We sell controls and drives to builders of small machine tools, and need an AC servo motor to turn a feed screw directly. It ships without its encoder: we buy that separately, and customers replace it in the field. A new encoder must go on without opening the motor or setting its angle again, as most returns begin there.

The machine takes an IEC FF100 face: 80 mm pilot, four M6 screws on a 100 mm circle, 90 mm square. The shaft end is the 14 mm, 1:10 taper of ISO/R 775 with M8 x 1 thread, ending 44 mm from that face. Our encoder centres in an 83.2 mm recess 13 mm deep and takes four M4 screws on a 94 mm circle. Its shaft ends in a 7.5 mm wide tang, and it reads the winding temperature through two 1 mm pins 6 mm apart. The power plug takes 2.8 x 0.8 mm tabs at 5.08 mm pitch.

Oil mist and coolant are normal. The maker is a motor works with its own presses, casting and winding. Its final line has no soldering or varnishing, and one person closes each motor.

| Need | Target or limit |
|---|---|
| Volume | 40,000 a year |
| Output | 750 W at 3,000 rpm; 4,000 rpm top |
| Torque | 3.5 N m lasting at stall, 10 N m peak |
| Amplifier | 200 to 240 V, 20 A peak |
| Shaft load | 245 N across the middle of the taper, 78 N along the shaft |
| Depth behind the mounting face | 155 mm |
| Height from the axis | 75 mm on the connector's side, 45 mm elsewhere |
| Mass | 4.5 kg |
| Surroundings | 0 to 40 °C; IP65 with encoder and plug on |
| Insulation | class F |
| Works cost | under €90 |

The designer's answer:

**What the numbers ask for**

750 W at 3,000 rpm is 2.4 N m, so the harder cases are 3.5 N m at standstill, with no airflow, and the 10 N m peak. All of it must come from a 90 mm square. Ferrite magnets have about a third of neodymium's remanence and would need roughly three times the iron length, well past 155 mm. Neodymium it is: sixteen magnets of 11.3 g.

**Letting the iron be the body**

The usual layout shrinks the stator into an aluminium tube. With a 3 mm wall, the iron behind the slots would fall from 6.1 to 3.1 mm at the flats. Half a pole's flux is about 6.8 T mm² per mm of length, so the iron would go from 1.1 T to 2.2 T and saturate. The tube also costs money. I leave it out: the painted stack is the outside, and two housings clamp it.

The stack is 74 mm long, 136 toothed sheets and six plain ones at each end. The plain sheets form an 84 mm register, which is ground true to the bore. Each housing enters it with an 83.98 mm spigot, and a spring pin clocks it. Four laser welds along the notches tie the sheets together and to earth.

Four M4 x 124 bolts clamp everything. At 2.5 kN each, friction holds about 4 x 2,500 x 0.15 x 0.044 = 66 N m against the 10 N m peak.

**Winding each tooth**

A distributed winding crosses over several teeth, and I reckon on about 20 mm of end turns at each end. Coils wound on single teeth need 10 mm. The difference would take the 141 mm depth to about 161 mm, over the limit, so there are twelve teeth, twelve coils and eight poles.

Each coil has 29 turns of 0.75 mm wire, four coils in series per phase. With an estimated 0.95 T at the gap, less 3.4 % for the magnet rows' offset, a phase gives 26.7 V per 1,000 rpm. That makes 3 x 26.7 / 104.7 = 0.765 N m per ampere, and 4.6 A for 3.5 N m. A phase has about 0.82 ohm, so standstill makes 3 x 4.6² x 0.82 = 52 W in cold copper.

Glass-filled PPS insulators cover the teeth's ends. Polyester liners faced with aramid paper line the slots and stand 2.5 mm past the iron.

**A rotor that skews itself**

Twelve slots and eight poles cog every 15°. Two magnet rows offset by 7.5° cancel the main part. Each rotor sheet carries its magnet ribs 3.75° off the symmetrical place, so turning the rear pack over gives the offset with one die.

At 4,000 rpm each magnet pulls outward with 0.0113 x 0.0265 x 419² = 53 N. A 0.2 mm aramid band backs up the bond and leaves a 0.55 mm air gap.

**Shaft load and thrust**

The bearings' middles are 99 mm apart, and the 245 N acts 28 mm ahead of the front one. The front bearing carries 245 x 127 / 99 = 314 N and the rear 69 N. The front 6003 is held both ways by shoulders and circlips. The rear 6002 floats against a 115 N wave spring, which stays above 101 N over the tolerances. That exceeds 78 N of thrust plus the rotor's 14 N, so the shaft does not shift.

The C45 shaft is 15 mm under the seal. Bending there is 245 x 20.3 / 331 = 15 MPa. Even tripled for the sharp corner, it is far below C45's fatigue strength of about 250 MPa.

**Power in, without solder**

Flying leads would need soldering, which the final line does not do, or crimping inside a nearly closed motor. Instead, a ring-shaped board on the rear insulator joins the coils in star and carries a three-way socket. The power connector's legs plug into it from above. Its mouth faces rearward, because an upright plug with its cable would pass the 75 mm limit.

The earth contact has a screw of its own, which draws it onto a bare boss of the rear housing. Its tab is 1.2 mm longer than the others, so it makes first. No cable leaves the motor; inside there are only the thermistor's two 90 mm leads, ending in a plug.

**An encoder that comes off**

A rigid joint would load the encoder's bearing with every error of alignment, and a bellows needs clamp screws that lose the angle. An Oldham coupling pulls apart and keeps it. The steel driver is bonded to the shaft with a dog beside a milled flat, and that flat is cut in the same holding as the rotor's keyway. The dog's 0.08 mm clearance over a 3.16 mm half chord allows about 1.5°, or 6° electrical, which costs under 1 % of torque. Half a turn is two full electrical cycles, so the coupling may go on either way round.

Small sprung pads in the PPS slider grip each tang by 0.08 mm and take up the play.

**What 40,000 a year pays for**

The cost aim rules out housings milled from solid, and the volume carries die-casting tools. Cast iron would add about 0.75 kg to an estimated 0.45 kg of housings and break the mass limit, so they are aluminium A380. Casting asks for draft, cored holes and 0.6 mm of stock on most turned faces.

Sheets, contacts and cover plate are stamped, insulators, slider and connector bodies are moulded, tie bolts and signal pins are headed, and the coupling driver is sintered. Bearings, seal, circlips, springs, magnets, thermistor, board socket and small screws are bought.

**Closing and servicing it**

Stator and rotor are finished first. The rotor goes into the front housing, then the stator is lowered over it on a guide, against the magnets' pull. The thermistor's plug is led through its window before the rear housing closes. Tie bolts, sealant, power connector, coupling, sensor connector and cover follow; the oil seal, key and labels come last.

In service, the encoder comes off with four screws. The slider, a wear part, then pulls off by hand.

**Check against the brief**

- **750 W, 4,000 rpm:** to be tested. Back EMF at 4,000 rpm is 185 V between lines with cold magnets, which leaves only 15 V on a 200 V supply, so top speed is to be tested cold. If it falls short, the amplifier must weaken the field, which the buyer has yet to confirm. Full peak torque cannot be counted on there.
- **3.5 N m lasting:** to be tested. Cold, it takes 4.6 A, and the wire already runs at 10.4 A/mm². With magnets at 100 °C I expect 10 % less torque, so 5.1 A; the heating decides, at worst with two thirds of it in one phase.
- **10 N m peak:** missed hot, by this sum. 20 A peak is 14.1 A rms, or 10.8 N m cold. Hot magnets leave 10.8 x 0.9 = 9.7 N m. The 68 mm of toothed iron must grow past 70 mm, which raises the back EMF in step, or the buyer must allow more current; then it is to be tested hot.
- **Shaft load:** met. Thrust and preload together are 193 N on the front bearing. Run without pause at full load and 3,000 rpm, its life is only about 10,000 h; the buyer must say whether that will do.
- **Depth:** met, 139 mm, or 141 mm over the sensor pins.
- **Height:** met, 66.5 mm at the connector and 45 mm elsewhere.
- **Mass:** met, 4.24 kg.
- **Machine, encoder and plug interfaces:** drawn to the brief's sizes, but two questions to the buyer are open: whether the machine leaves room for the seal's boss, which is 45 mm across and stands 3 mm past the pilot, and whether the encoder clears the cover plate and sensor connector in its recess.
- **Encoder exchange without setting:** the motor stays shut and the driver fixed, but the angle isn't shown yet. The tolerances from magnets to encoder tang must be added up, then tested.
- **0 to 40 °C, IP65 and class F:** to be tested. The rear recess is open until the encoder is on. The board socket is rated 150 °C against class F's 155 °C, so it must be changed or proved to stay cooler. The NBR seal and gasket are still to be tried in oil mist and coolant.
- **Closing by one person, without solder or varnish:** met, though one hand must hold the power connector against its gasket while the other drives its screws.
- **40,000 a year:** to be tested. The tools suit it, but the time that one person needs to close a motor is not yet known.
- **Works cost:** not costed, so open until parts and labour are summed against the €90. The missing frame, single-tooth coils, one rotor die and cast housings serve it.

design.py (build123d, millimetres) builds the pieces and their assembly, and ends with product, the parts list, where each made piece names the folder of its shop programs. Part 1 of 2:

FILE: design.py
"""AC servo motor, 0.75 kW, 90 mm flange, tapered shaft, no brake, with its encoder taken off.

A welded lamination stack is the body, clamped between two die-cast housings by four tie bolts.
Pieces are built with Z along the shaft and Y up. Sizes that end in _Z are stations behind the mounting face.
"""

import math

from build123d import *


# ---- Flange and front housing
FLANGE, FLANGE_T, FLANGE_CLIP_D, FLANGE_CORNER_R = 90, 6, 119, 3
MOUNT_CIRCLE, MOUNT_HOLE = 100, 6.6  # for M6 screws; circle and pilot are those of IEC 60072 FF100
PILOT_D, PILOT_H = 80, 4
BOSS_D, BOSS_H = 45, 7
SEAL_TRACK_D, SEAL_D, SEAL_W = 15, 37, 5
FRONT_BEARING, FRONT_BEARING_Z = (17, 35, 10), 1  # 6003
FRONT_LIP_D, FRONT_HUB_D, FRONT_HUB_Z = 31, 43, 12.4
FRONT_FLOOR_Z, FRONT_LEDGE_Z, FRONT_RIBS = 0.5, 3, 8
BORE_CLIP_T, BORE_GROOVE_D, BORE_GROOVE_W = 1.5, 37, 1.6  # DIN 472 35 x 1.5
STOCK, NOSE, CHAMFER = 0.6, 0.2, 0.4  # machining stock on the castings; radius in turned corners; turned edges
FRONT_DRAFT, REAR_DRAFT, CORE_DRAFT, DEEP_DRAFT = 1, 0.5, 2, 1.5  # outside walls; short cores; pins and cores to 40 deep
RIB_T, CAST_R = 2.6, 0.8
SCALLOP_X, SCALLOP_Y, SCALLOP_R, LOBE_POCKET_R = 42, 17, 3.3, 2.65  # cores that hollow the lobes

# ---- Body: half width across flats, half width at the notches, corner radius, notch radius
STACK_OUTLINE = (44.8, 28.8, 5.5, 6.5)
REAR_OUTLINE = (45, 29.8, 4.5, 6)
STACK_FRONT_Z, STACK_REAR_Z, STEP_Z, REAR_PARTING_Z, REAR_Z = 12, 86, 97.5, 100, 139
LOBE_CIRCLE, TIE_ANGLE = 94, 31.2
TIE_LENGTH, TIE_HOLE, TIE_SEAT_Z, TIE_BORE = 124, 4.5, 129.5, 7.3  # M4 x 124
TIE_SHANK_D, TIE_THREAD_L, TIE_HEAD, TIE_SOCKET = 3.55, 12, (7, 4), (3, 2.2)  # rolled thread, ISO 4762 head
TIE_TAP_DEPTH, ENCODER_TAP_DEPTH, SEALANT_Z = 7.8, 8, 138
REGISTER_D, SPIGOT_PLAY, SPIGOT_H, CAVITY_D = 84, 0.02, 2.6, 81.2
DOWEL_D, DOWEL_L, DOWEL_OUT, DOWEL_SLOT = 2.5, 8, 2.5, 3  # spring pins that clock the housings and earth the stack
DOWEL_R, DOWEL_ANGLE, DOWEL_LAND = 44.7, 250, 17.8  # its lobe's core keeps so far from the middle of the flat

# ---- Stator
SHEET, END_SHEETS = 0.5, 6
IRON_FRONT_Z, IRON_REAR_Z = STACK_FRONT_Z + END_SHEETS * SHEET, STACK_REAR_Z - END_SHEETS * SHEET
IRON_L = IRON_REAR_Z - IRON_FRONT_Z
SHEETS = round(IRON_L / SHEET)
SLOTS, BORE_D, TOOTH_W, SLOT_MOUTH, SLOT_R = 12, 57.5, 8, 3, 0.5
TIP_ROOT, SLOT_FLOOR = 29.9, 38.7  # from the axis
SLOT_PITCH = 360 / SLOTS
LINER_T, LINER_GAP, LINER_BEND_R, LINER_CUFF = 0.25, 0.02, 0.3, 2.5  # over the cuff, or between lip and wedge, wire is 2.7 or more from iron
LINER_L, WEDGE, WEDGE_T = IRON_L + 2 * LINER_CUFF, (IRON_L + 16, 7), 0.5
INSULATOR_D, INSULATOR_T, RIM_T, TIP_WALL_H, FRONT_RIM_H, REAR_RIM_H = 80.6, 1, 1.2, 8, 10.2, 16.5
STOP_X, STOP_W, STOP_Z, STOP_H = 38.45, 9.7, LINER_CUFF + 0.1, 4.6  # the lug that traps a liner
SHELF_X, SHELF_Z, SHELF_H, PEG_X, PEG_D, PEG_H = 36.4, 10, 11.4, 37.3, 1.5, 3.6  # holds two coil ends and carries the board
WIRE_D, ENAMEL, WIRE_PITCH, LAYERS, ROWS = 0.75, 0.04, 0.84, 4, 8  # IEC 60317 grade 2, 0.834 at most; 29 turns a coil
FIRST_LAYER, FIRST_ROW, END_TURN_Z = 4.72, 31.3, 2  # across the tooth, from the axis, centre of the end turns past the iron
LEAD_AT, LEAD_BEND_R, COIL_LEAD = (37.1, 3.6), 1.2, 14.2  # a coil's ends: from the axis and beside the slot's middle; past the iron
FIRST_TOOTH = 75  # carries the first coil
BOARD_D, BOARD_HOLE_D, BOARD_T, COIL_HOLE, PEG_HOLE = 78.2, 36, 1.6, 1.1, 1.7
BOARD_Z = IRON_REAR_Z + SHELF_H
JACK_W, JACK_Y, JACK_H, JACK_TAIL_Y, JACK_TAIL, JACK_HOLE = 16, (21, 29.3), 10.8, 24.5, (1, 3), 1.4  # the board's socket for U, V and W
SENSOR_D, SENSOR_L, SENSOR_R, SENSOR_ANGLE, SENSOR_Z, SENSOR_HOLE = 2.2, 22, 34.6, 210, 76, 2.4  # the coils are 2.7 apart there

# ---- Rotor and shaft
POLES, ROW_SKEW, CORE_D, KEY_RIB = 8, 7.5, 50, (1.2, 0.8)
CORE_KEY_DEPTH, CORE_TAB = 1.3, (3.94, 1.15)  # the shaft's keyway and each sheet's tab in it
MAGNET_L, MAGNET_T, MAGNET_EDGE, MAGNET_SPAN, BAND_T = 33.7, 3, 1, 42, 0.2  # air gap 0.55
ROTOR_D, END_PLATE_T = CORE_D + 2 * MAGNET_T, 1.5
TIP_Z, THREAD_D, THREAD_PITCH, RELIEF_D, RELIEF_W = -44, 8, 1, 6.4, 2  # M8 x 1 and the cone are the 14 mm shaft end of ISO/R 775
TAPER_SMALL_D, TAPER_Z, TAPER_END_Z, TAPER = 12.2, -32, -9, 1 / 10  # 14 across at the gauge line, 18 from the small end
JOURNAL_Z, SHAFT_CLIP_T, SHAFT_GROOVE_D, SHAFT_GROOVE_W = -1.7, 1, 16.2, 1.1  # DIN 471 17 x 1
CORE_SEAT_D, COLLAR_D, COLLAR_W, REAR_SHANK_D, NECK_D = 20, 24, 3, 19, 11
KNURL_GRIP, BEARING_GRIP, KEY_GRIP = 0.03, 0.004, 0.02  # interference: core seat before it is knurled, journals, key
STUB_D, SHAFT_END_Z, CENTRE_D, UNDERCUT_W = 8, 121.5, 3, 0.6
STUB_PLAY, FLAT_Y, FLAT_L = 0.03, 4.5, 2  # bond line under the coupling driver; the flat on the neck that indexes it
KEY_W, KEY_H, KEY_D, KEY_DEPTH, KEY_Z, KEY_ANGLE = 4, 5, 13, 3.5, -22, -90  # Woodruff key DIN 6888 4 x 5

# ---- Rear housing
REAR_BEARING, REAR_BEARING_Z = (15, 32, 9), 100.5  # 6002
REAR_HUB_D, REAR_HUB_Z, REAR_LIP_D, SPRING_ROOM, WELL_D, WELL_Z = 40, 99.5, 25, 4, 34, 115.5
RECESS_D, RECESS_MOUTH_D, RECESS_LEAD, FLOOR_Z = 83.2, 84, 2.6, 126
BULKHEAD_Z, CAVITY_TURNED_Z, REAR_RIB_Z, REAR_RIB_ANGLES, BOSS_RIB_Z = 122.5, 100.5, 114, (0, 270, 315), 109
BOSS_M3_D, SHORT_BOSS_Z, M3_TAP_DEPTH, M3_CLEARANCE = 6.2, 117, 6.2, 3.4
TALL_BOSS_D, HEAD_BORE, HEAD_SEAT_Z, TIE_CORE_DEPTH = (6.6, 9.2), 6.2, 121.6, 13  # bosses of the power connector's screws, at top and root
WASHER_T, LOCK_WASHER_T = 0.5, 0.8  # ISO 7089 and DIN 7980, M3
SPRING_D, SPRING_BORE, SPRING_T, SPRING_PRELOAD, SPRING_TURNS, SPRING_WAVES = 31.6, 25, 0.4, 0.2, 4, 3.5

# ---- Cover plate, thermistor connector and Oldham coupling
COVER_D, COVER_T, COVER_HOLE_D, COVER_CIRCLE, COVER_ANGLE = 82, 1.2, 33.5, 74.5, 30
COVER_SPARE_D, COVER_SPARE_R, COVER_SPARE_ANGLES = 4.5, 36.4, (233.5, 246)
SOCKET_ANGLE, SOCKET_R, SOCKET_SCREWS = 203.5, 29.5, 22
SOCKET_FLANGE, SOCKET_FLANGE_T, SOCKET_EAR_R = (-11.5, 6.5, 18), 2.5, 3.2  # from, to, wide
SOCKET_BODY, SOCKET_BODY_H = (-10, 3, 12), 5.2
TOWER, TOWER_H, PIN_X, PIN_PITCH = (10.6, 4.4), 12.5, 0.6, 6
PIN_D, PIN_TIP_H, PIN_TAIL, PIN_COLLAR, PIN_COLLAR_H = 1, 15, 5.5, (1.6, 0.8), 8
LEAD_WINDOW, SENSOR_PLUG = (12.6, 5.6), (3.6, 9.6, 9)
TANG_L, TANG_W, DRIVER_HUB_D, DRIVER_FLATS, DRIVER_T = 30, 7.5, 13, 12.4, 5
DOG_X, DOG_END, DOG_H = FLAT_Y + 0.08, 8, 1.5  # passes the shaft's flat as sintered, and is bedded on it in the retaining compound
SLIDER_D, SLIDER_T, SLIDER_HOLE_D, SLIDER_SLOTS, SLIDER_PLAY = 28.5, 8.5, 14, (3.5, 4.5), 0.3
PAD_AT, PAD_W, PAD_GRIP = 12, 1, 0.08  # greased pads against backlash, which grip cold and hot; the mould is lapped to size them
WEB_W, WEB_T = 6.4, (2, 1)  # the floors of the front and the rear slot are thin, and spring the pads
FINGER_Y, FINGER_W, FINGER_T, BARB = 6.5, 3, 0.9, 0.3  # the slider's catches
FINGER_ROOT_Z, BARB_Z = SLIDER_T - SLIDER_SLOTS[1] - WEB_T[1], SLIDER_SLOTS[0] - DRIVER_T - BARB - 0.1
POCKET_R, POCKET = 10.8, (1.8, 6.4, 3)  # deep along the radius, inner and outer length

# ---- Power connector, from the middle of its underside in the plane of the contacts
PLUG_X, PLUG_Z = 4, 104
SHELL_FRONT, SHELL_REAR, FOOT_FRONT, FOOT_REAR, CAP_T, BROW_T = -4.5, 10, -7, 15.5, 1.8, 3
FOOT, FOOT_SLOPE, PEDESTAL_W, TUBE_W, TUBE_Y, SHELL_H, SHELL_WALL = (43.5, 3.5), 0.8, 36.5, 38.5, 9, 21.5, 2.2
FOOT_SIDE, POCKET_Y = [(FOOT[0] / 2, 0), (FOOT[0] / 2 - FOOT_SLOPE, FOOT[1], 1.2)], FOOT[1] + 1.5
LUG, LUG_FROM, LUG_TO = ((TUBE_W / 2, 19.5), (25, 14), (25, 11), (TUBE_W / 2, 11)), -3, 8.5
TONGUE_W, TONGUE_H, TONGUE_T, TONGUE_SCREWS, TONGUE_SCREW_Y = 30, 15.2, 3, 26, -11.5
POST_T, POST_X, INSERT = 4.5, 10, (4, 4)  # the tongue's two posts fill the ends of the window and carry M3 inserts
CONTACT_PITCH, CONTACT_W, CONTACT_T, CONTACT_BEND_R = 5.08, 2.8, 0.8, 0.8  # IEC 61210 tabs 2.8 x 0.8 at both ends
BLADE_Y, BLADE_L, EARTH_BLADE_L, TAIL_Y = 15.2, 8.5, 9.7, -22.7  # 7 stands free; earth makes first and breaks last
BLADE_CHAMFER, BLADE_BEVEL, CREEP_GROOVE = 0.6, 0.15, (1, 0.8)  # grooves make the path between two contacts 3.9
EYE_AT, EYE_D, EYE_COLLAR_H = (11.5, -20), 7, 1  # the earth contact's eye, with a tapped M3 collar
GASKET, GASKET_R, GASKET_Z, GASKET_T, GASKET_SQUEEZE, GASKET_PLAY = (41, 19), 3, 3.7, 2, 0.75, 0.6
WINDOW_W, WINDOW_DEPTH = 5, 15.5
PLASTIC_DRAFT = 0.6

# ---- Labels: along the shaft, across, and where the middle lies
LABEL, LABEL_AT = (49, 50), (31.5, 0)
STICKER, STICKER_AT = (19.5, 34.5), (17, -14.5)
FILM_T, ADHESIVE = 0.1, 0.04


def polar(radius, angle):
    return radius * math.cos(math.radians(angle)), radius * math.sin(math.radians(angle))


def turned_by(point, angle):
    """A point of the XY plane, turned about Z."""
    c, s = polar(1, angle)
    return point[0] * c - point[1] * s, point[0] * s + point[1] * c


def lean(height, angle):
    """How far a drafted wall leans over its height."""
    return height * math.tan(math.radians(angle))


def taper_r(z):
    return (TAPER_SMALL_D + (z - TAPER_Z) * TAPER) / 2


def slot_corners():
    """Mouth, edge and root of the tooth tip, and floor, on one side of the slot that lies along X."""
    root = turned_by((TIP_ROOT, -TOOTH_W / 2), SLOT_PITCH / 2)
    floor = (SLOT_FLOOR, root[1] + lean(SLOT_FLOOR - root[0], SLOT_PITCH / 2))
    return [(BORE_D / 2 - 1, SLOT_MOUTH / 2), (root[0], SLOT_MOUTH / 2), root, floor]


def coil_runs():
    """Where the wire passes through the slots, in the order of winding: from the axis, and across the tooth."""
    runs = [(FIRST_ROW + ROWS * WIRE_PITCH, -FIRST_LAYER)]
    for layer in range(LAYERS):
        across = FIRST_LAYER + layer * WIRE_PITCH
        rows = range(ROWS - 1, -1, -1) if layer == 0 else range(1, ROWS) if layer % 2 else range(ROWS - 2, -1, -1)
        for row in rows:
            climbs = WIRE_PITCH if row == rows[-1] else 0
            runs += [(FIRST_ROW + row * WIRE_PITCH, across), (FIRST_ROW + row * WIRE_PITCH, -across - climbs)]
    return runs[:-1]


def coil_leads():
    """Where a coil's start and end stand in the shelves on either side of its tooth."""
    return [turned_by((LEAD_AT[0], -side * LEAD_AT[1]), side * SLOT_PITCH / 2) for side in (-1, 1)]


def jog(run, lead):
    """The angle of the two bends that take a coil's end from its run to its lead, and the height that they need."""
    angle = math.acos(1 - math.dist(run, lead) / (2 * LEAD_BEND_R))
    return math.degrees(angle), 2 * LEAD_BEND_R * math.sin(angle)


# ---- Hole patterns
LOBE_ANGLES = [angle + 90 * k for angle in (TIE_ANGLE, 90 - TIE_ANGLE) for k in range(4)]
TIE_HOLES = [polar(LOBE_CIRCLE / 2, angle) for angle in LOBE_ANGLES[:4]]
ENCODER_HOLES = [polar(LOBE_CIRCLE / 2, angle) for angle in LOBE_ANGLES[4:]]
DOWEL_AT = polar(DOWEL_R, DOWEL_ANGLE)
MOUNT_HOLES = [polar(MOUNT_CIRCLE / 2, 45 + 90 * k) for k in range(4)]
COVER_HOLES = [polar(COVER_CIRCLE / 2, COVER_ANGLE + 120 * k) for k in range(3)]
SOCKET_HOLES = [turned_by((SOCKET_R, side * SOCKET_SCREWS / 2), SOCKET_ANGLE) for side in (-1, 1)]
TONGUE_HOLES = [(PLUG_X + side * TONGUE_SCREWS / 2, FLANGE / 2 + TONGUE_SCREW_Y) for side in (-1, 1)]
EARTH_AT = (PLUG_X + EYE_AT[0], FLANGE / 2 + EYE_AT[1])
TONGUE_SEAT_Z, EARTH_SEAT_Z = PLUG_Z + POST_T / 2, PLUG_Z + CONTACT_T / 2
GASKET_SEAT_Y = FLANGE / 2 - GASKET_T + GASKET_SQUEEZE
CONTACT_XS = [(k - 1.5) * CONTACT_PITCH for k in range(4)]  # U, V, W, earth; the outer two of six places are for a brake
TEETH = [FIRST_TOOTH + SLOT_PITCH * k for k in range(SLOTS)]
COIL_STARTS, COIL_ENDS = [[turned_by(lead, tooth) for tooth in TEETH] for lead in coil_leads()]
PHASE_PADS = [(PLUG_X + x, JACK_TAIL_Y) for x in CONTACT_XS[:3]]
M3_DRILL, M4_DRILL, PAST_TAP = 2.5, 3.3, 1.3  # tap drills, and how much deeper than the thread they go
DRILL_STOCK, M4_CORE = 0.4, (2.9, 8.7)  # left in cored holes; the cored lead of a 3.3 hole, across and deep

# ---- Turned contours as (r, z) or (r, z, corner radius)
SPIGOT_R, FRONT_SHOULDER_Z = (REGISTER_D - SPIGOT_PLAY) / 2, FRONT_BEARING_Z + FRONT_BEARING[2]
SPRING_SEAT_Z = REAR_BEARING_Z + REAR_BEARING[2] + SPRING_ROOM
LOBE_R, DRIVER_Z = 55, SHAFT_END_Z - DRIVER_T
FRONT_FACE = [(SEAL_D / 2 - 2, -BOSS_H), (BOSS_D / 2 - 0.4, -BOSS_H), (BOSS_D / 2, 0.4 - BOSS_H), (BOSS_D / 2, -PILOT_H, NOSE),
              (PILOT_D / 2 - 0.5, -PILOT_H), (PILOT_D / 2, 0.5 - PILOT_H), (PILOT_D / 2, 0, NOSE), (FLANGE_CLIP_D / 2 + 1, 0)]
FRONT_BORE = [(SEAL_D / 2 + 0.4, -BOSS_H), (SEAL_D / 2, 0.8 - BOSS_H), (SEAL_D / 2, SEAL_W - BOSS_H, NOSE),
              (FRONT_BEARING[1] / 2 + 0.3, SEAL_W - BOSS_H), (FRONT_BEARING[1] / 2, SEAL_W - BOSS_H + 0.5),
              (FRONT_BEARING[1] / 2, FRONT_SHOULDER_Z, NOSE), (FRONT_LIP_D / 2, FRONT_SHOULDER_Z), (FRONT_LIP_D / 2, FRONT_HUB_Z + 1)]
REAR_BORE = [(REAR_BEARING[1] / 2 + 0.4, REAR_HUB_Z), (REAR_BEARING[1] / 2, REAR_HUB_Z + 0.8), (REAR_BEARING[1] / 2, SPRING_SEAT_Z, NOSE),
             (REAR_LIP_D / 2, SPRING_SEAT_Z), (REAR_LIP_D / 2, WELL_Z + 1)]
REAR_CAVITY = [(CAVITY_D / 2 + 0.5, STACK_REAR_Z - SPIGOT_H), (CAVITY_D / 2, STACK_REAR_Z - SPIGOT_H + 1.2), (CAVITY_D / 2, CAVITY_TURNED_Z), (CAVITY_D / 2 - 1, CAVITY_TURNED_Z + 1)]
REAR_RECESS = [(RECESS_MOUTH_D / 2, REAR_Z), (RECESS_D / 2, REAR_Z - RECESS_LEAD), (RECESS_D / 2, FLOOR_Z, NOSE), (WELL_D / 2 - 1, FLOOR_Z)]
FRONT_JOURNAL_D, REAR_JOURNAL_D, KNURL_D = FRONT_BEARING[0] + BEARING_GRIP, REAR_BEARING[0] + BEARING_GRIP, CORE_SEAT_D + KNURL_GRIP
COLLAR_Z, NECK_Z, CENTRE_DEPTH = IRON_REAR_Z + END_PLATE_T, REAR_BEARING_Z + REAR_BEARING[2] + 1, lean(CENTRE_D / 2, 60)
SHAFT_FRONT = [(THREAD_D / 2 - 0.9, TIP_Z), (THREAD_D / 2, TIP_Z + 0.9), (THREAD_D / 2, TAPER_Z),
               (taper_r(TAPER_Z) - CHAMFER, TAPER_Z), (taper_r(TAPER_Z + CHAMFER), TAPER_Z + CHAMFER), (taper_r(TAPER_END_Z), TAPER_END_Z),
               (SEAL_TRACK_D / 2, TAPER_END_Z + CHAMFER), (SEAL_TRACK_D / 2, JOURNAL_Z, NOSE),
               (FRONT_JOURNAL_D / 2 - CHAMFER, JOURNAL_Z), (FRONT_JOURNAL_D / 2, JOURNAL_Z + CHAMFER), (FRONT_JOURNAL_D / 2, FRONT_SHOULDER_Z, NOSE),
               (KNURL_D / 2 - CHAMFER, FRONT_SHOULDER_Z), (KNURL_D / 2, FRONT_SHOULDER_Z + 1), (KNURL_D / 2, COLLAR_Z), (COLLAR_D / 2, COLLAR_Z)]
SHAFT_REAR = [(STUB_D / 2 - CHAMFER, SHAFT_END_Z), ((STUB_D - STUB_PLAY) / 2, SHAFT_END_Z - 0.6), ((STUB_D - STUB_PLAY) / 2, DRIVER_Z, NOSE),
              (NECK_D / 2, DRIVER_Z), (NECK_D / 2, NECK_Z, NOSE),
              (REAR_JOURNAL_D / 2 - CHAMFER, NECK_Z), (REAR_JOURNAL_D / 2, NECK_Z - 0.6), (REAR_JOURNAL_D / 2, REAR_BEARING_Z, NOSE),
              (REAR_SHANK_D / 2, REAR_BEARING_Z), (REAR_SHANK_D / 2, COLLAR_Z + COLLAR_W + (COLLAR_D - REAR_SHANK_D) / 2),
              (COLLAR_D / 2, COLLAR_Z + COLLAR_W), (COLLAR_D / 2, COLLAR_Z)]
# Grooves as (root diameter, from, width)
BORE_GROOVE = (BORE_GROOVE_D, FRONT_BEARING_Z - BORE_GROOVE_W + 0.05, BORE_GROOVE_W)
SHAFT_GROOVES = [(RELIEF_D, TAPER_Z - RELIEF_W, RELIEF_W), (SHAFT_GROOVE_D, FRONT_BEARING_Z - SHAFT_GROOVE_W + 0.05, SHAFT_GROOVE_W),
                 (CORE_SEAT_D - UNDERCUT_W, COLLAR_Z - UNDERCUT_W, UNDERCUT_W)]


def spigot_contour(face_z, way):
    """The spigot that enters the end laminations, and the face that the stack is clamped on."""
    end = face_z + way * SPIGOT_H
    return [(CAVITY_D / 2 - 1.5, end), (SPIGOT_R - 0.3, end), (SPIGOT_R, end - way * 0.5), (SPIGOT_R, face_z), (LOBE_R, face_z)]


# ---- Sketches and features that several pieces share
def shape(*points, plane=Plane.XY):
    """A face through corners (a, b) or (a, b, corner radius)."""
    with BuildSketch(plane) as sketch:
        with BuildLine():
            Polyline([p[:2] for p in points], close=True)
        make_face()
        for a, b, radius in (p for p in points if len(p) == 3):
            fillet(sketch.vertices().sort_by_distance((a, b))[0], radius)
    return sketch.sketch


def turn(*points, mode=Mode.ADD):
    """Revolves a half section (r, z) about Z."""
    revolve(shape(*points, plane=Plane.XZ), Axis.Z, mode=mode)


def turn_off(contour, beyond_z):
    """Takes off all that lies between a faced contour and beyond_z."""
    turn(*contour, (contour[-1][0], beyond_z), (contour[0][0], beyond_z), mode=Mode.SUBTRACT)


def bore_out(contour):
    turn(*contour, (0, contour[-1][1]), (0, contour[0][1]), mode=Mode.SUBTRACT)


def drill(places, z, way, d, depth):
    """Drilled holes with a 118 degree point, from station z toward way (1 or -1)."""
    with BuildPart(mode=Mode.PRIVATE) as bit:
        turn((0, 0), (d / 2, 0), (d / 2, way * depth), (0, way * (depth + 0.3 * d)))
    with Locations([(x, y, z) for x, y in places]):
        add(bit.part, mode=Mode.SUBTRACT)


def counterbore(places, z, way, d, depth):
    with Locations([(x, y, z + way * depth / 2) for x, y in places]):
        Cylinder(d / 2, depth, mode=Mode.SUBTRACT)


def core_pins(places, z, way, d, depth):
    """Cast leads for the drill, of diameter d at the mouth."""
    with BuildPart(mode=Mode.PRIVATE) as pin:
        turn((0, 0), (d / 2, 0), (d / 2 - lean(depth, DEEP_DRAFT), way * depth, 0.5), (0, way * depth))
    with Locations([(x, y, z) for x, y in places]):
        add(pin.part, mode=Mode.SUBTRACT)


def drafted(sketch, amount, angle, mode=Mode.ADD, end_r=0):
    """Extrudes a sketch along Z, its walls leaning in by the draft angle, and rounds its far end."""
    with BuildPart(mode=Mode.PRIVATE) as prism:
        extrude(sketch, abs(amount), dir=(0, 0, amount))
        start = Plane((0, 0, sketch.faces()[0].center().Z), z_dir=(0, 0, amount))
        draft(prism.faces().filter_by(Plane.XY, reverse=True), start, angle)
        if end_r:
            fillet(prism.edges().group_by(Axis.Z)[-1 if amount > 0 else 0], end_r)
    add(prism.part, mode=mode)


def ribs(angles, inner_r, outer_r, floor_z, top_z):
    """Radial ribs with rounded roots and crests."""
    root, sunk_z = RIB_T / 2 + lean(abs(top_z - floor_z), CORE_DRAFT), floor_z - math.copysign(1, top_z - floor_z)
    section = about_y([(root + 1.5, sunk_z), (root + 1.5, floor_z), (root, floor_z, CAST_R), (RIB_T / 2, top_z, CAST_R)])
    with BuildPart(mode=Mode.PRIVATE) as rib:
        extrude(shape(*section, plane=Plane.YZ.offset(inner_r)), outer_r - inner_r, dir=(1, 0, 0))
    with Locations([Rot(Z=angle) for angle in angles]):
        add(rib.part)


def body_outline(sizes, z, grown=0):
    """The square with notched corners that stack and housings share."""
    half, notch, corner_r, notch_r = sizes[0] + grown, sizes[1] + grown, sizes[2] + grown, sizes[3] - grown
    quarter = [(half, notch, corner_r), (notch, notch, notch_r), (notch, half, corner_r)]
    return shape(*[(*turned_by(p, 90 * k), p[2]) for k in range(4) for p in quarter], plane=Plane.XY.offset(z))


def slot_outline():
    mouth, edge, root, floor = slot_corners()
    return mirrored([mouth, edge, (*root, SLOT_R), (*floor, SLOT_R)])


def mirrored(side):
    """Corners on one side of X, followed by those on the other."""
    return [*side, *[(p[0], -p[1], *p[2:]) for p in reversed(side)]]


def about_y(side):
    """Corners on one side of Y, followed by those on the other."""
    return [*side, *[(-p[0], *p[1:]) for p in reversed(side)]]


# ---- Housings
def lobe_core(z, angle, open_corner):
    """The ridge on the main core that hollows a lobe: beside its tie bolt, or else right into its corner."""
    hole_x, hole_y = polar(LOBE_CIRCLE / 2, TIE_ANGLE)
    near, inner_x = DOWEL_LAND if abs(angle - DOWEL_ANGLE) < 15 else SCALLOP_Y - SCALLOP_R, CAVITY_D / 3
    if open_corner:
        far, outer_x, corner_r = hole_y + LOBE_POCKET_R, hole_x + LOBE_POCKET_R, LOBE_POCKET_R
    else:
        far, outer_x, corner_r = SCALLOP_Y + SCALLOP_R, SCALLOP_X, SCALLOP_R - 0.5
    corners = [(inner_x, near), (outer_x, near, corner_r), (outer_x, far, corner_r), (inner_x, far)]
    side = 1 if angle % 90 < 45 else -1
    return shape(*[(*turned_by((x, side * y), angle - side * TIE_ANGLE), *r) for x, y, *r in corners], plane=Plane.XY.offset(z))


def front_casting():
    """As it leaves the die, which parts at the mounting face."""
    face_z, pilot_z, boss_z = -STOCK, -PILOT_H - STOCK, -BOSS_H - STOCK
    end_z, room_r, hub_r = STACK_FRONT_Z + SPIGOT_H + STOCK, CAVITY_D / 2, FRONT_HUB_D / 2
    seal_r, seat_r, lip_r = SEAL_D / 2 - STOCK, FRONT_BEARING[1] / 2 - STOCK, FRONT_LIP_D / 2 - STOCK
    with BuildPart() as casting:
        with BuildSketch(Plane.XY.offset(face_z), mode=Mode.PRIVATE) as flange:
            Rectangle(FLANGE, FLANGE)
            Circle(FLANGE_CLIP_D / 2, mode=Mode.INTERSECT)
            fillet(flange.vertices(), FLANGE_CORNER_R)
        drafted(flange.sketch, FLANGE_T - face_z, FRONT_DRAFT)
        drafted(body_outline(STACK_OUTLINE, face_z, FLANGE / 2 - STACK_OUTLINE[0]), STACK_FRONT_Z + 2 * STOCK, FRONT_DRAFT)
        # Seal boss, pilot and spigot
        turn((0, boss_z), (BOSS_D / 2 + 0.4, boss_z), (BOSS_D / 2 + STOCK, pilot_z, 0.8), (PILOT_D / 2 + 0.4, pilot_z), (PILOT_D / 2 + STOCK, face_z),
             (SPIGOT_R + STOCK, STACK_FRONT_Z + STOCK), (SPIGOT_R + 0.4, end_z), (0, end_z))
        # Room for the end turns, round the bearing hub
        turn((0, end_z), (room_r + lean(end_z - FRONT_LEDGE_Z, CORE_DRAFT) / 2, end_z), (room_r - lean(end_z - FRONT_LEDGE_Z, CORE_DRAFT) / 2, FRONT_LEDGE_Z, 1),
             (room_r - 2.2, FRONT_LEDGE_Z, 1), (room_r - 4.7, FRONT_FLOOR_Z, 2), (hub_r + 0.6, FRONT_FLOOR_Z, 1.5), (hub_r, FRONT_HUB_Z, 0.8), (0, FRONT_HUB_Z), mode=Mode.SUBTRACT)
        for angle in LOBE_ANGLES:
            drafted(lobe_core(end_z, angle, angle % 90 > 45), FRONT_LEDGE_Z - end_z, CORE_DRAFT, Mode.SUBTRACT, CAST_R)
        core_pins(TIE_HOLES, STACK_FRONT_Z + STOCK, -1, *M4_CORE)
        ribs([(k + 0.5) * 360 / FRONT_RIBS for k in range(FRONT_RIBS)], hub_r - 1, room_r - 1, FRONT_FLOOR_Z, FRONT_LEDGE_Z - 0.6)
        # Cored bore
        bore_out([(seal_r + 0.2, boss_z), (seal_r - 0.1, SEAL_W + boss_z), (seat_r + 0.3, SEAL_W + boss_z), (seat_r - 0.2, FRONT_SHOULDER_Z - STOCK),
                  (lip_r + 0.1, FRONT_SHOULDER_Z - STOCK), (lip_r, FRONT_HUB_Z)])
    return casting.part


def make_front_housing():
    groove_d, groove_z, groove_w = BORE_GROOVE
    with BuildPart() as housing:
        add(front_casting())
        turn_off(FRONT_FACE, -BOSS_H - 2)
        bore_out(FRONT_BORE)
        counterbore([(0, 0)], groove_z, 1, groove_d, groove_w)
        turn_off(spigot_contour(STACK_FRONT_Z, 1), IRON_FRONT_Z + 2)
        counterbore(MOUNT_HOLES, 0, 1, MOUNT_HOLE, FLANGE_T)
        drill(TIE_HOLES, STACK_FRONT_Z, -1, M4_DRILL, TIE_TAP_DEPTH + PAST_TAP)
        counterbore(TIE_HOLES, STACK_FRONT_Z, -1, 4, TIE_TAP_DEPTH)
        drill([DOWEL_AT], STACK_FRONT_Z, -1, DOWEL_D, DOWEL_L - DOWEL_OUT)
    return housing.part


def rear_casting():
    """As it leaves the die, which parts behind the step."""
    face_z, end_z, back_z = STACK_REAR_Z - STOCK, STACK_REAR_Z - SPIGOT_H - STOCK, REAR_Z + STOCK
    mouth_r, hub_r, seat_r, lip_r = CAVITY_D / 2 - 0.25, REAR_HUB_D / 2, REAR_BEARING[1] / 2 - STOCK, REAR_LIP_D / 2 - STOCK
    at_step = body_outline(STACK_OUTLINE, STEP_Z, lean(STEP_Z - STACK_REAR_Z, REAR_DRAFT))
    with BuildPart() as casting:
        drafted(at_step, face_z - STEP_Z, REAR_DRAFT)
        loft([at_step, body_outline(REAR_OUTLINE, REAR_PARTING_Z)], ruled=True)
        drafted(body_outline(REAR_OUTLINE, REAR_PARTING_Z), back_z - REAR_PARTING_Z, REAR_DRAFT)
        turn((0, end_z), (SPIGOT_R + 0.4, end_z), (SPIGOT_R + STOCK, face_z), (0, face_z))
        # Room for the end turns, wiring board and socket, round the bearing hub
        turn((0, end_z), (mouth_r, end_z), (mouth_r - lean(BULKHEAD_Z - end_z, DEEP_DRAFT), BULKHEAD_Z, 1.5), (hub_r + lean(BULKHEAD_Z - REAR_HUB_Z, CORE_DRAFT), BULKHEAD_Z, 1.5),
             (hub_r, REAR_HUB_Z, 0.8), (0, REAR_HUB_Z), mode=Mode.SUBTRACT)
        for angle in LOBE_ANGLES:
            drafted(lobe_core(end_z, angle, angle % 90 > 45), BULKHEAD_Z - end_z, DEEP_DRAFT, Mode.SUBTRACT, CAST_R)
        for angle in LOBE_ANGLES[:4]:  # at a tie bolt the ridge reaches into the corner only as far as its draft leaves the bolt room
            drafted(lobe_core(end_z, angle, True), STEP_Z - end_z, DEEP_DRAFT, Mode.SUBTRACT, CAST_R)
        ribs(REAR_RIB_ANGLES, hub_r - 0.5, mouth_r + 0.5, BULKHEAD_Z, REAR_RIB_Z)
        ribs([math.degrees(math.atan2(p.Y, p.X)) for p in (Vector(TONGUE_HOLES[0]), Vector(TONGUE_HOLES[1]) + Vector(EARTH_AT))], hub_r - 0.5, mouth_r + 0.5, BULKHEAD_Z, BOSS_RIB_Z)
        # Screw bosses
        short = (BOSS_M3_D, BOSS_M3_D + 2 * lean(BULKHEAD_Z - SHORT_BOSS_Z, CORE_DRAFT))
        for places, top_z, (top_d, root_d) in ((TONGUE_HOLES, TONGUE_SEAT_Z - STOCK, TALL_BOSS_D), ([EARTH_AT], EARTH_SEAT_Z - STOCK, TALL_BOSS_D),
                                               (COVER_HOLES + SOCKET_HOLES, SHORT_BOSS_Z, short)):
            toe = root_d / 2 + 1.2
            with BuildPart(mode=Mode.PRIVATE) as boss:
                turn((0, top_z), (top_d / 2, top_z, 1.2), (root_d / 2, BULKHEAD_Z, CAST_R), (toe, BULKHEAD_Z), (toe, BULKHEAD_Z + 1), (0, BULKHEAD_Z + 1))
            with Locations(places):
                add(boss.part)
        # Cored leads of the holes in the lobes and in the tall bosses
        core_pins(TIE_HOLES, STEP_Z - CAST_R, 1, TIE_HOLE - DRILL_STOCK, TIE_CORE_DEPTH + CAST_R)
        core_pins(ENCODER_HOLES, BULKHEAD_Z - CAST_R, 1, M4_CORE[0], FLOOR_Z - BULKHEAD_Z + CAST_R)
        core_pins(TIE_HOLES, back_z, -1, TIE_BORE - DRILL_STOCK, back_z - TIE_SEAT_Z - STOCK)
        core_pins(TIE_HOLES, TIE_SEAT_Z + STOCK, -1, TIE_HOLE - DRILL_STOCK, TIE_CORE_DEPTH)
        core_pins(ENCODER_HOLES, back_z, -1, *M4_CORE)
        core_pins([*TONGUE_HOLES, EARTH_AT], FLOOR_Z + STOCK, -1, HEAD_BORE - DRILL_STOCK, FLOOR_Z - HEAD_SEAT_Z)
        core_pins([*TONGUE_HOLES, EARTH_AT], HEAD_SEAT_Z + STOCK, -1, *M4_CORE)
        # Cored bearing bore, coupling well, encoder recess, and the window for the thermistor's plug
        bore_out([(seat_r + 0.3, REAR_HUB_Z), (seat_r - 0.2, SPRING_SEAT_Z - STOCK), (lip_r + 0.1, SPRING_SEAT_Z - STOCK), (lip_r - 0.1, WELL_Z)])
        bore_out([(RECESS_D / 2 - 0.2, back_z), (RECESS_D / 2 - 0.7, FLOOR_Z + STOCK, 0.8), (WELL_D / 2, FLOOR_Z + STOCK), (WELL_D / 2 - 0.5, WELL_Z, 0.8), (lip_r - 1, WELL_Z)])
        with BuildSketch(Plane.XY.offset(FLOOR_Z + STOCK), mode=Mode.PRIVATE) as window:
            with Locations(Rot(Z=SOCKET_ANGLE) * Pos(SOCKET_R + PIN_X)):
                SlotOverall(*LEAD_WINDOW, rotation=90)
        drafted(window.sketch, BULKHEAD_Z - FLOOR_Z - STOCK, 2 * CORE_DRAFT, Mode.SUBTRACT)
    return casting.part


def make_rear_housing():
    top = Plane((PLUG_X, FLANGE / 2, PLUG_Z), x_dir=(1, 0, 0), z_dir=(0, -1, 0))
    with BuildPart() as housing:
        add(rear_casting())
        turn_off(spigot_contour(STACK_REAR_Z, -1), IRON_REAR_Z - 2)
        turn(*REAR_CAVITY, (REAR_CAVITY[-1][0], REAR_CAVITY[0][1]), mode=Mode.SUBTRACT)
        bore_out(REAR_BORE)
        turn_off([(LOBE_R, REAR_Z), *REAR_RECESS], REAR_Z + 2)
        counterbore(TIE_HOLES, REAR_Z, -1, TIE_HOLE, REAR_Z - STACK_REAR_Z)
        counterbore(TIE_HOLES, REAR_Z, -1, TIE_BORE, REAR_Z - TIE_SEAT_Z)
        drill(ENCODER_HOLES, REAR_Z, -1, M4_DRILL, ENCODER_TAP_DEPTH + PAST_TAP)
        counterbore(ENCODER_HOLES, REAR_Z, -1, 4, ENCODER_TAP_DEPTH)
        drill([DOWEL_AT], STACK_REAR_Z, 1, DOWEL_D, DOWEL_L - DOWEL_OUT)
        # Gasket seat, and the window for the power connector's tongue
        with BuildSketch(top):
            with Locations((0, GASKET_Z)):
                RectangleRounded(GASKET[0] + GASKET_PLAY, GASKET[1] + GASKET_PLAY, GASKET_R)
        extrude(amount=FLANGE / 2 - GASKET_SEAT_Y, mode=Mode.SUBTRACT)
        with BuildSketch(top):
            with Locations((0, (POST_T - WINDOW_W) / 2)):
                SlotCenterToCenter(TONGUE_W, WINDOW_W)
        extrude(amount=WINDOW_DEPTH, mode=Mode.SUBTRACT)
        # The power connector's two screws and the earth screw go in from the recess, under the cover plate
        counterbore([EARTH_AT], EARTH_SEAT_Z, -1, TIE_BORE, 2 * STOCK)
        counterbore([*TONGUE_HOLES, EARTH_AT], FLOOR_Z, -1, M4_DRILL, FLOOR_Z - PLUG_Z)
        counterbore([*TONGUE_HOLES, EARTH_AT], FLOOR_Z, -1, HEAD_BORE, FLOOR_Z - HEAD_SEAT_Z)
        drill(COVER_HOLES + SOCKET_HOLES, FLOOR_Z, -1, M3_DRILL, M3_TAP_DEPTH + 1)
        counterbore(COVER_HOLES + SOCKET_HOLES, FLOOR_Z, -1, 3, M3_TAP_DEPTH)
    return housing.part


def make_tie_bolt():
    """Over three times as long as the longest M4 of ISO 4762."""
    (head_d, head_h), (across, deep), r = TIE_HEAD, TIE_SOCKET, TIE_SHANK_D / 2
    with BuildPart() as bolt:
        turn((0, -TIE_LENGTH), (1.5, -TIE_LENGTH), (2, 0.5 - TIE_LENGTH), (2, TIE_THREAD_L - TIE_LENGTH), (r, TIE_THREAD_L - TIE_LENGTH), (r, 0, 0.2),
             (head_d / 2, 0, 0.2), (head_d / 2, head_h, 0.4), (0, head_h))
        with BuildSketch(Plane.XY.offset(head_h)):
            RegularPolygon(across / 2, 6, major_radius=False)
        extrude(amount=-deep, mode=Mode.SUBTRACT)
    return bolt.part


# ---- Stator
def make_stator_lamination():
    with BuildPart() as sheet:
        with BuildSketch():
            add(body_outline(STACK_OUTLINE, 0))
            Circle(BORE_D / 2, mode=Mode.SUBTRACT)
            with PolarLocations(0, SLOTS):
                add(shape(*slot_outline()), mode=Mode.SUBTRACT)
            with Locations(TIE_HOLES):
                Circle(TIE_HOLE / 2, mode=Mode.SUBTRACT)
        extrude(amount=SHEET)
    return sheet.part


def make_end_lamination():
    """Without teeth: six at each end of the stack make the register for a housing's spigot, and the slot for its dowel."""
    with BuildPart() as sheet:
        with BuildSketch():
            add(body_outline(STACK_OUTLINE, 0))
            Circle(REGISTER_D / 2, mode=Mode.SUBTRACT)
            with Locations(DOWEL_AT):
                SlotOverall(DOWEL_SLOT, DOWEL_D, rotation=DOWEL_ANGLE, mode=Mode.SUBTRACT)
            with Locations(TIE_HOLES):
                Circle(TIE_HOLE / 2, mode=Mode.SUBTRACT)
        extrude(amount=SHEET)
    return sheet.part


def liner_corners(inset):
    """The lip's edge at the slot's mouth, and the folds behind the tooth's tip and at the floor, so far in from the iron."""
    _, edge, root, floor = slot_corners()
    flank = lambda x: (x, root[1] + lean(x - root[0], SLOT_PITCH / 2) - inset / polar(1, SLOT_PITCH / 2)[0])
    return (edge[0] + inset, edge[1]), flank(root[0] + inset), flank(floor[0] - inset)


def make_slot_liner():
    """Its lips turn in behind the teeth's tips, under the wedge."""
    edge, *folds = liner_corners(LINER_GAP)
    outside = mirrored([edge, *[(*fold, LINER_BEND_R + LINER_T) for fold in folds]])
    edge, *folds = liner_corners(LINER_GAP + LINER_T)
    inside = mirrored([edge, *[(*fold, LINER_BEND_R) for fold in folds]])
    with BuildPart() as liner:
        extrude(shape(*outside, *reversed(inside)), LINER_L, dir=(0, 0, 1))
    return liner.part


def make_slot_wedge():
    """Slides in behind the liner's lips after winding, and closes the slot."""
    return film(WEDGE, 1.5, WEDGE_T)


def nose_pockets():
    """The cores that hollow the insulator's noses from below."""
    with BuildPart() as pockets:
        with BuildSketch():
            with PolarLocations((TIP_ROOT + SLOT_FLOOR) / 2, SLOTS, SLOT_PITCH / 2):
                RectangleRounded(SLOT_FLOOR - TIP_ROOT - 0.6, TOOTH_W - 2.6, 1)
        extrude(amount=4, taper=2)
    return pockets.part


def end_insulator(rim_h, stop_h):
    """Covers one end of the teeth. Each coil turns over a nose, between the tip's wall and the rim; a lug in each slot stops the liner."""
    rim_r, nose_r, tip_r = INSULATOR_D / 2, TOOTH_W / 2 - 0.1, BORE_D / 2 + 0.1
    nose_h, rim_lean = END_TURN_Z + FIRST_LAYER - (WIRE_D + ENAMEL) / 2, lean(rim_h, PLASTIC_DRAFT)
    with BuildPart(mode=Mode.PRIVATE) as tooth:
        nose = about_y([(nose_r + 0.05, INSULATOR_T), (nose_r, nose_h, nose_r - 0.05)])
        extrude(shape(*nose, plane=Plane.YZ.offset(TIP_ROOT - 0.5)), rim_r - TIP_ROOT - 0.1, dir=(1, 0, 0))
        back_x = slot_corners()[2][0] - LINER_GAP  # the wall's back runs on from the tooth's tip, for the liner's lip
        back = [turned_by((back_x, -y), SLOT_PITCH / 2) for y in (TOOTH_W / 2, SLOT_MOUTH / 2 + 0.3)]
        wall = mirrored([*back, (tip_r - 0.6, 5.8), (tip_r, 2.2)])
        drafted(shape(*wall, plane=Plane.XY.offset(INSULATOR_T)), TIP_WALL_H, PLASTIC_DRAFT)
    with BuildPart(mode=Mode.PRIVATE) as stop:
        side = [(SLOT_FLOOR + 0.02, INSULATOR_T), (SLOT_FLOOR, STOP_Z), (STOP_X, STOP_Z), (STOP_X - lean(stop_h - STOP_Z, PLASTIC_DRAFT), stop_h),
                (rim_r - 0.7, stop_h), (rim_r - 0.7, INSULATOR_T)]
        extrude(shape(*side, plane=Plane.XZ), STOP_W / 2, both=True)
    with BuildPart() as insulator:
        turn((BORE_D / 2, 0), (rim_r, 0), (rim_r - rim_lean, rim_h), (rim_r - RIM_T + rim_lean, rim_h),
             (rim_r - RIM_T, INSULATOR_T), (BORE_D / 2 + 0.03, INSULATOR_T))
        with BuildPart(mode=Mode.PRIVATE) as window:
            drafted(shape(*slot_outline()), INSULATOR_T, -1)
        with PolarLocations(0, SLOTS):
            add(window.part, mode=Mode.SUBTRACT)
            add(stop.part)
        with PolarLocations(0, SLOTS, SLOT_PITCH / 2):
            add(tooth.part)
        add(nose_pockets(), mode=Mode.SUBTRACT)
    return insulator.part


def make_front_insulator():
    return end_insulator(FRONT_RIM_H, STOP_H)


def make_rear_insulator():
    """The winder lays each coil end into a notch of a shelf. The board lies on the shelves, clocked by a peg, inside a rim that stands 3.5 past it."""
    (lead_x, lead_y), half = LEAD_AT, WIRE_PITCH / 2
    with BuildPart(mode=Mode.PRIVATE) as shelf:
        with BuildSketch(Plane.XY.offset(SHELF_Z)):
            add(shape(*mirrored([(SHELF_X, STOP_W / 2), (STOP_X, STOP_W / 2)])))
            with GridLocations(0, 2 * lead_y, 1, 2):
                add(shape(*mirrored([(SHELF_X, half + 0.2), (lead_x - 0.3, half), (lead_x + half, half, half - 0.01)])), mode=Mode.SUBTRACT)
        extrude(amount=SHELF_H - SHELF_Z)
    with BuildPart(mode=Mode.PRIVATE) as peg:
        turn((0, 0), (PEG_D / 2, 0), (PEG_D / 2 - 0.03, PEG_H - 0.8), (PEG_D / 2 - 0.35, PEG_H), (0, PEG_H))
    with BuildPart() as insulator:
        add(end_insulator(REAR_RIM_H, SHELF_H))
        with PolarLocations(0, SLOTS):
            add(shelf.part)
        with Locations((PEG_X, 0, SHELF_H)):
            add(peg.part)
    return insulator.part


def make_coil():
    """One length of enamelled wire round the tooth that lies along X; z = 0 is the middle of the stack."""
    runs, (start, end), half = [Vector(run) for run in coil_runs()], [Vector(lead) for lead in coil_leads()], IRON_L / 2 + END_TURN_Z
    z = lambda height: Vector(0, 0, height)
    shelf, tip = z(IRON_L / 2 + SHELF_Z), z(IRON_L / 2 + COIL_LEAD)
    first, last = [shelf - z(jog(tuple(run), tuple(lead))[1]) for run, lead in ((runs[0], start), (runs[-1], end))]
    with BuildPart() as coil:
        with BuildLine() as path:
            for run, lead, foot in ((runs[0], start, first), (runs[-1], end, last)):
                middle = (run + foot + lead + shelf) / 2
                TangentArc(run + foot, middle, tangent=z(1))
                TangentArc(lead + shelf, middle, tangent=z(-1))
                Line(lead + shelf, lead + tip)
            for k, run in enumerate(runs):
                way = 1 if k % 2 else -1
                Line(run + (first if k == 0 else z(-way * half)), run + (last if k == len(runs) - 1 else z(way * half)))
                if k < len(runs) - 1:
                    TangentArc(run + z(way * half), runs[k + 1] + z(way * half), tangent=z(way))
        with BuildSketch(Plane(start + tip)):
            Circle(WIRE_D / 2 + ENAMEL)
        sweep(path=path.wire())
    return coil.part


def make_wiring_board():
    with BuildPart() as board:
        with BuildSketch():
            Circle(BOARD_D / 2)
            for places, d in (([(0, 0)], BOARD_HOLE_D), (COIL_STARTS + COIL_ENDS, COIL_HOLE), (PHASE_PADS, JACK_HOLE),
                              ([polar(SENSOR_R, SENSOR_ANGLE)], SENSOR_HOLE), ([(PEG_X, 0)], PEG_HOLE)):
                with Locations(places):
                    Circle(d / 2, mode=Mode.SUBTRACT)
        extrude(amount=BOARD_T)
    return board.part


def make_board_socket():
    """Stands on the wiring board with its three funnels up, and takes the legs of the power connector; x = 0 is its middle way."""
    (bottom, top), (tail_d, tail_l), entry = JACK_Y, JACK_TAIL, PLUG_Z - BOARD_Z - BOARD_T
    mouth = Plane((0, top, entry), x_dir=(1, 0, 0), z_dir=(0, -1, 0))
    with BuildPart() as socket:
        extrude(shape(*about_y([(JACK_W / 2, bottom, 0.5), (JACK_W / 2, top, 0.5)])), JACK_H, dir=(0, 0, 1))
        with BuildSketch():
            with Locations((0, JACK_TAIL_Y)), GridLocations(CONTACT_PITCH, 0, 3, 1):
                Circle(tail_d / 2)
        extrude(amount=-tail_l)
        for width, height, depth, taper in ((CONTACT_W + 0.8, CONTACT_T, top - bottom - 0.8, 0), (CONTACT_W + 1.8, CONTACT_T + 1.4, 1.2, 25)):
            with BuildSketch(mouth):
                with GridLocations(CONTACT_PITCH, 0, 3, 1):
                    Rectangle(width, height)
            extrude(amount=depth, taper=taper, mode=Mode.SUBTRACT)
    return socket.part


def make_thermistor():
    with BuildPart() as sleeve:
        turn((0, 0), (SENSOR_D / 2, 0, 0.8), (SENSOR_D / 2, SENSOR_L), (0, SENSOR_L))
    return sleeve.part


def make_sensor_plug():
    """On the thermistor's leads; z = 0 is the face that meets the connector. It may go on either way round."""
    with BuildPart() as plug:
        with BuildSketch():
            RectangleRounded(*SENSOR_PLUG[:2], 1)
        extrude(amount=-SENSOR_PLUG[2])
        counterbore([(0, side * PIN_PITCH / 2) for side in (-1, 1)], 0, -1, PIN_D, PIN_TAIL + 0.5)
    return plug.part


# ---- Rotor
def key_centre():
    """How far the centre of the Woodruff key's arc lies from the shaft's axis."""
    return taper_r(KEY_Z) - KEY_DEPTH + KEY_D / 2


def keyway_centre():
    """How far from the axis the same cutter runs along the core's seat."""
    return CORE_SEAT_D / 2 - CORE_KEY_DEPTH + KEY_D / 2

def make_shaft():
    """Key seat, the core's keyway and the driver's flat are cut in one holding: they set the encoder's tang to the poles."""
    with BuildPart() as shaft:
        turn((0, TIP_Z), *SHAFT_FRONT, *reversed(SHAFT_REAR[:-1]), (0, SHAFT_END_Z))
        for d, z, width in SHAFT_GROOVES:
            turn((d / 2, z), (COLLAR_D, z), (COLLAR_D, z + width), (d / 2, z + width), mode=Mode.SUBTRACT)
        for z, way in ((TIP_Z, 1), (SHAFT_END_Z, -1)):  # 60 degree centres
            turn((0, z), (CENTRE_D / 2, z), (0, z + way * CENTRE_DEPTH), mode=Mode.SUBTRACT)
        with BuildSketch(Plane.XZ):
            with Locations((key_centre(), KEY_Z)):
                Circle(KEY_D / 2)
            with Locations((keyway_centre(), (FRONT_SHOULDER_Z + IRON_REAR_Z) / 2)):
                SlotCenterToCenter(IRON_REAR_Z - FRONT_SHOULDER_Z, KEY_D, rotation=90)
        extrude(amount=(KEY_W - KEY_GRIP) / 2, both=True, mode=Mode.SUBTRACT)
        with Locations((0, FLAT_Y, DRIVER_Z)):
            Box(NECK_D, NECK_D, FLAT_L, align=(Align.CENTER, Align.MIN, Align.MAX), mode=Mode.SUBTRACT)
    return shaft.part


def make_key():
    with BuildPart() as key:
        with BuildSketch(Plane.XZ):
            Circle(KEY_D / 2)
            split(bisect_by=Plane.YZ.offset(KEY_H - KEY_D / 2), keep=Keep.BOTTOM)
        extrude(amount=KEY_W / 2, both=True)
    return key.part


def make_rotor_lamination():
    """Low ribs on the rim space the magnets. The poles lie half the skew off the tab, so a pack that is turned over gives the second row."""
    tab_w, tab_h = CORE_TAB
    with BuildPart() as sheet:
        with BuildSketch():
            Circle(CORE_D / 2)
            with PolarLocations(CORE_D / 2, POLES, 180 / POLES + ROW_SKEW / 2):
                RectangleRounded(2 * KEY_RIB[1], KEY_RIB[0], 0.3)
            Circle(CORE_SEAT_D / 2, mode=Mode.SUBTRACT)
            with Locations((CORE_SEAT_D / 2, 0)):
                RectangleRounded(2 * tab_h, tab_w, 0.3)
        extrude(amount=SHEET)
    return sheet.part


def make_magnet():
    """Thin at its edges, so that the field is nearly a sine."""
    seat_r, half = CORE_D / 2, MAGNET_SPAN / 2
    with BuildPart() as magnet:
        with BuildSketch():
            with BuildLine():
                seat = ThreePointArc(polar(seat_r, -half), (seat_r, 0), polar(seat_r, half))
                crown = ThreePointArc(polar(seat_r + MAGNET_EDGE, -half), (seat_r + MAGNET_T, 0), polar(seat_r + MAGNET_EDGE, half))
                Line(seat @ 0, crown @ 0)
                Line(seat @ 1, crown @ 1)
            make_face()
        extrude(amount=MAGNET_L / 2, both=True)
    return magnet.part


def ring(bore, d, height):
    with BuildPart() as part:
        with BuildSketch():
            Circle(d / 2)
            Circle(bore / 2, mode=Mode.SUBTRACT)
        extrude(amount=height)
    return part.part


def make_rotor_band():
    """Wound wet over the magnets and the rims of the end plates."""
    return ring(ROTOR_D + ADHESIVE, ROTOR_D + 2 * BAND_T, IRON_L + 2 * END_PLATE_T)


def make_rotor_end_plate():
    return ring(CORE_SEAT_D, ROTOR_D, END_PLATE_T)


def driver_outline():
    with BuildSketch() as outline:
        Rectangle(TANG_L, DRIVER_FLATS)
        Circle(DRIVER_HUB_D / 2, mode=Mode.INTERSECT)
        Rectangle(TANG_L, TANG_W)
        Circle(TANG_L / 2, mode=Mode.INTERSECT)
        fillet(outline.vertices(), 0.5)
    return outline.sketch


def dog_outline():
    with BuildSketch() as outline:
        add(shape(*mirrored([(DOG_X, DRIVER_HUB_D / 2), (DOG_END, DRIVER_HUB_D / 2)])))
        add(driver_outline(), mode=Mode.INTERSECT)
    return outline.sketch


def make_coupling_driver():
    """Slides onto the stub and is bonded there, so its hub bears no hoop stress; the dog indexes and drives it."""
    with BuildPart() as driver:
        extrude(driver_outline(), DRIVER_T, dir=(0, 0, 1))
        extrude(dog_outline(), DOG_H, dir=(0, 0, -1))
        bore_out([(STUB_D / 2 + 0.3, 0), (STUB_D / 2, 0.3), (STUB_D / 2, DRIVER_T - 0.3), (STUB_D / 2 + 0.3, DRIVER_T)])
    return driver.part


def tang_slot(depth, lead_in):
    """The room for a tang along X that enters at z = 0: clear of it, but for the four pads."""
    clear, tight, mouth = (TANG_W + SLIDER_PLAY) / 2, (TANG_W - PAD_GRIP) / 2, TANG_W / 2 + 0.4
    with BuildPart() as slot:
        extrude(shape(*about_y([(mouth, 0), (clear, lead_in), (clear, depth)]), plane=Plane.YZ), SLIDER_D, both=True)
        for side in (-1, 1):
            pad = [(side * y, z) for y, z in ((clear, lead_in), (tight, lead_in + 0.6), (tight, depth), (clear, depth))]
            for x in (-PAD_AT, PAD_AT):
                extrude(shape(*pad, plane=Plane.YZ.offset(x)), PAD_W / 2, both=True, mode=Mode.SUBTRACT)
    return slot.part


def web_channels():
    """The cores that cross the slider's front face and leave a web for the floor of each slot."""
    with BuildPart() as channels:
        for angle, depth in ((0, SLIDER_T - WEB_T[0]), (90, FINGER_ROOT_Z)):
            with BuildSketch(mode=Mode.PRIVATE) as channel:
                Rectangle(SLIDER_D + 2, WEB_W, rotation=angle)
            drafted(channel.sketch, depth, 1, end_r=0.4)
    return channels.part


def make_coupling_slider():
    """The motor's tang lies in the front slot; the encoder's enters the rear slot, square to it."""
    deep, inner, outer = POCKET
    with BuildPart() as slider:
        turn((SLIDER_HOLE_D / 2, 0), (SLIDER_D / 2, 0), (SLIDER_D / 2 - lean(SLIDER_T, 1), SLIDER_T), (SLIDER_HOLE_D / 2 + lean(SLIDER_T, 1), SLIDER_T))
        add(tang_slot(SLIDER_SLOTS[0], 0.6), mode=Mode.SUBTRACT)
        with Locations(Plane((0, 0, SLIDER_T), x_dir=(0, 1, 0), z_dir=(0, 0, -1))):
            add(tang_slot(SLIDER_SLOTS[1], 1.6), mode=Mode.SUBTRACT)
        add(web_channels(), mode=Mode.SUBTRACT)
        # Two fingers catch in front of the driver's hub and leave the slider free to float along the tang; 45 degree ramps let it be pulled off
        tip_y, back_y, end_z = DRIVER_FLATS / 2 - BARB, FINGER_Y + FINGER_T, BARB_Z - 1.5
        finger = [(FINGER_Y + 0.05, SLIDER_T - SLIDER_SLOTS[1]), (FINGER_Y, BARB_Z + FINGER_Y - tip_y), (tip_y, BARB_Z), (tip_y, BARB_Z - 0.3), (FINGER_Y, end_z),
                  (back_y - 0.1, end_z), (back_y, FINGER_ROOT_Z), (back_y, SLIDER_T - SLIDER_SLOTS[1])]
        for side in (-1, 1):
            extrude(shape(*[(side * y, z) for y, z in finger], plane=Plane.YZ), FINGER_W / 2, both=True)
        pocket = mirrored([(POCKET_R - deep / 2, inner / 2, 0.4), (POCKET_R + deep / 2, outer / 2, 0.4)])
        for k in range(4):
            drafted(shape(*[(*turned_by(p, 45 + 90 * k), p[2]) for p in pocket], plane=Plane.XY.offset(SLIDER_T)), 2 - SLIDER_T, 1, Mode.SUBTRACT, 0.25)
    return slider.part


# ---- Cover plate and thermistor connector
def cover_cutout():
    """The opening round the thermistor connector, which runs from the middle hole out through the rim."""
    slot, ear = SOCKET_FLANGE[2] / 2 + 0.6, SOCKET_SCREWS / 2 + SOCKET_EAR_R + 0.5
    before, after = SOCKET_R - SOCKET_EAR_R - 0.5, SOCKET_R + SOCKET_EAR_R
    side = [(10, slot), (before, slot, 0.6), (before, ear, 1.5), (after - 0.5, ear, 1), (after + 0.7, ear - 1.4, 1), (COVER_D / 2 + 3, ear - 1.4)]
    return [(*turned_by(p, SOCKET_ANGLE), *p[2:]) for p in mirrored(side)]


def make_cover_plate():
    with BuildPart() as plate:
        with BuildSketch():
            Circle(COVER_D / 2)
            Circle(COVER_HOLE_D / 2, mode=Mode.SUBTRACT)
            add(shape(*cover_cutout()), mode=Mode.SUBTRACT)
            with Locations(COVER_HOLES):
                Circle(M3_CLEARANCE / 2, mode=Mode.SUBTRACT)
            with Locations([polar(COVER_SPARE_R, angle) for angle in COVER_SPARE_ANGLES]):
                Circle(COVER_SPARE_D / 2, mode=Mode.SUBTRACT)
        extrude(amount=COVER_T)
    return plate.part


def pin_profile():
    r, (collar_d, collar_t) = PIN_D / 2, PIN_COLLAR
    return [(0, -PIN_TAIL), (r, -PIN_TAIL), (r, PIN_COLLAR_H), (collar_d / 2, PIN_COLLAR_H, 0.2), (collar_d / 2, PIN_COLLAR_H + collar_t, 0.2),
            (r, PIN_COLLAR_H + collar_t), (r, PIN_TIP_H - 0.4), (r - 0.2, PIN_TIP_H), (0, PIN_TIP_H)]


def make_signal_pin():
    with BuildPart() as pin:
        turn(*pin_profile())
    return pin.part


PIN_PLACES = [Pos(PIN_X, side * PIN_PITCH / 2) for side in (-1, 1)]


def socket_hollow():
    """The core under the thermistor connector's body."""
    start, _, width = SOCKET_BODY
    end = PIN_X - TOWER[1] / 2 + 0.4
    with BuildPart() as hollow:
        drafted(shape(*mirrored([(start + 1.8, width / 2 - 1.8, 0.8), (end, width / 2 - 1.8, 0.8)])), SOCKET_BODY_H - 1.8, 1, end_r=0.6)
    return hollow.part
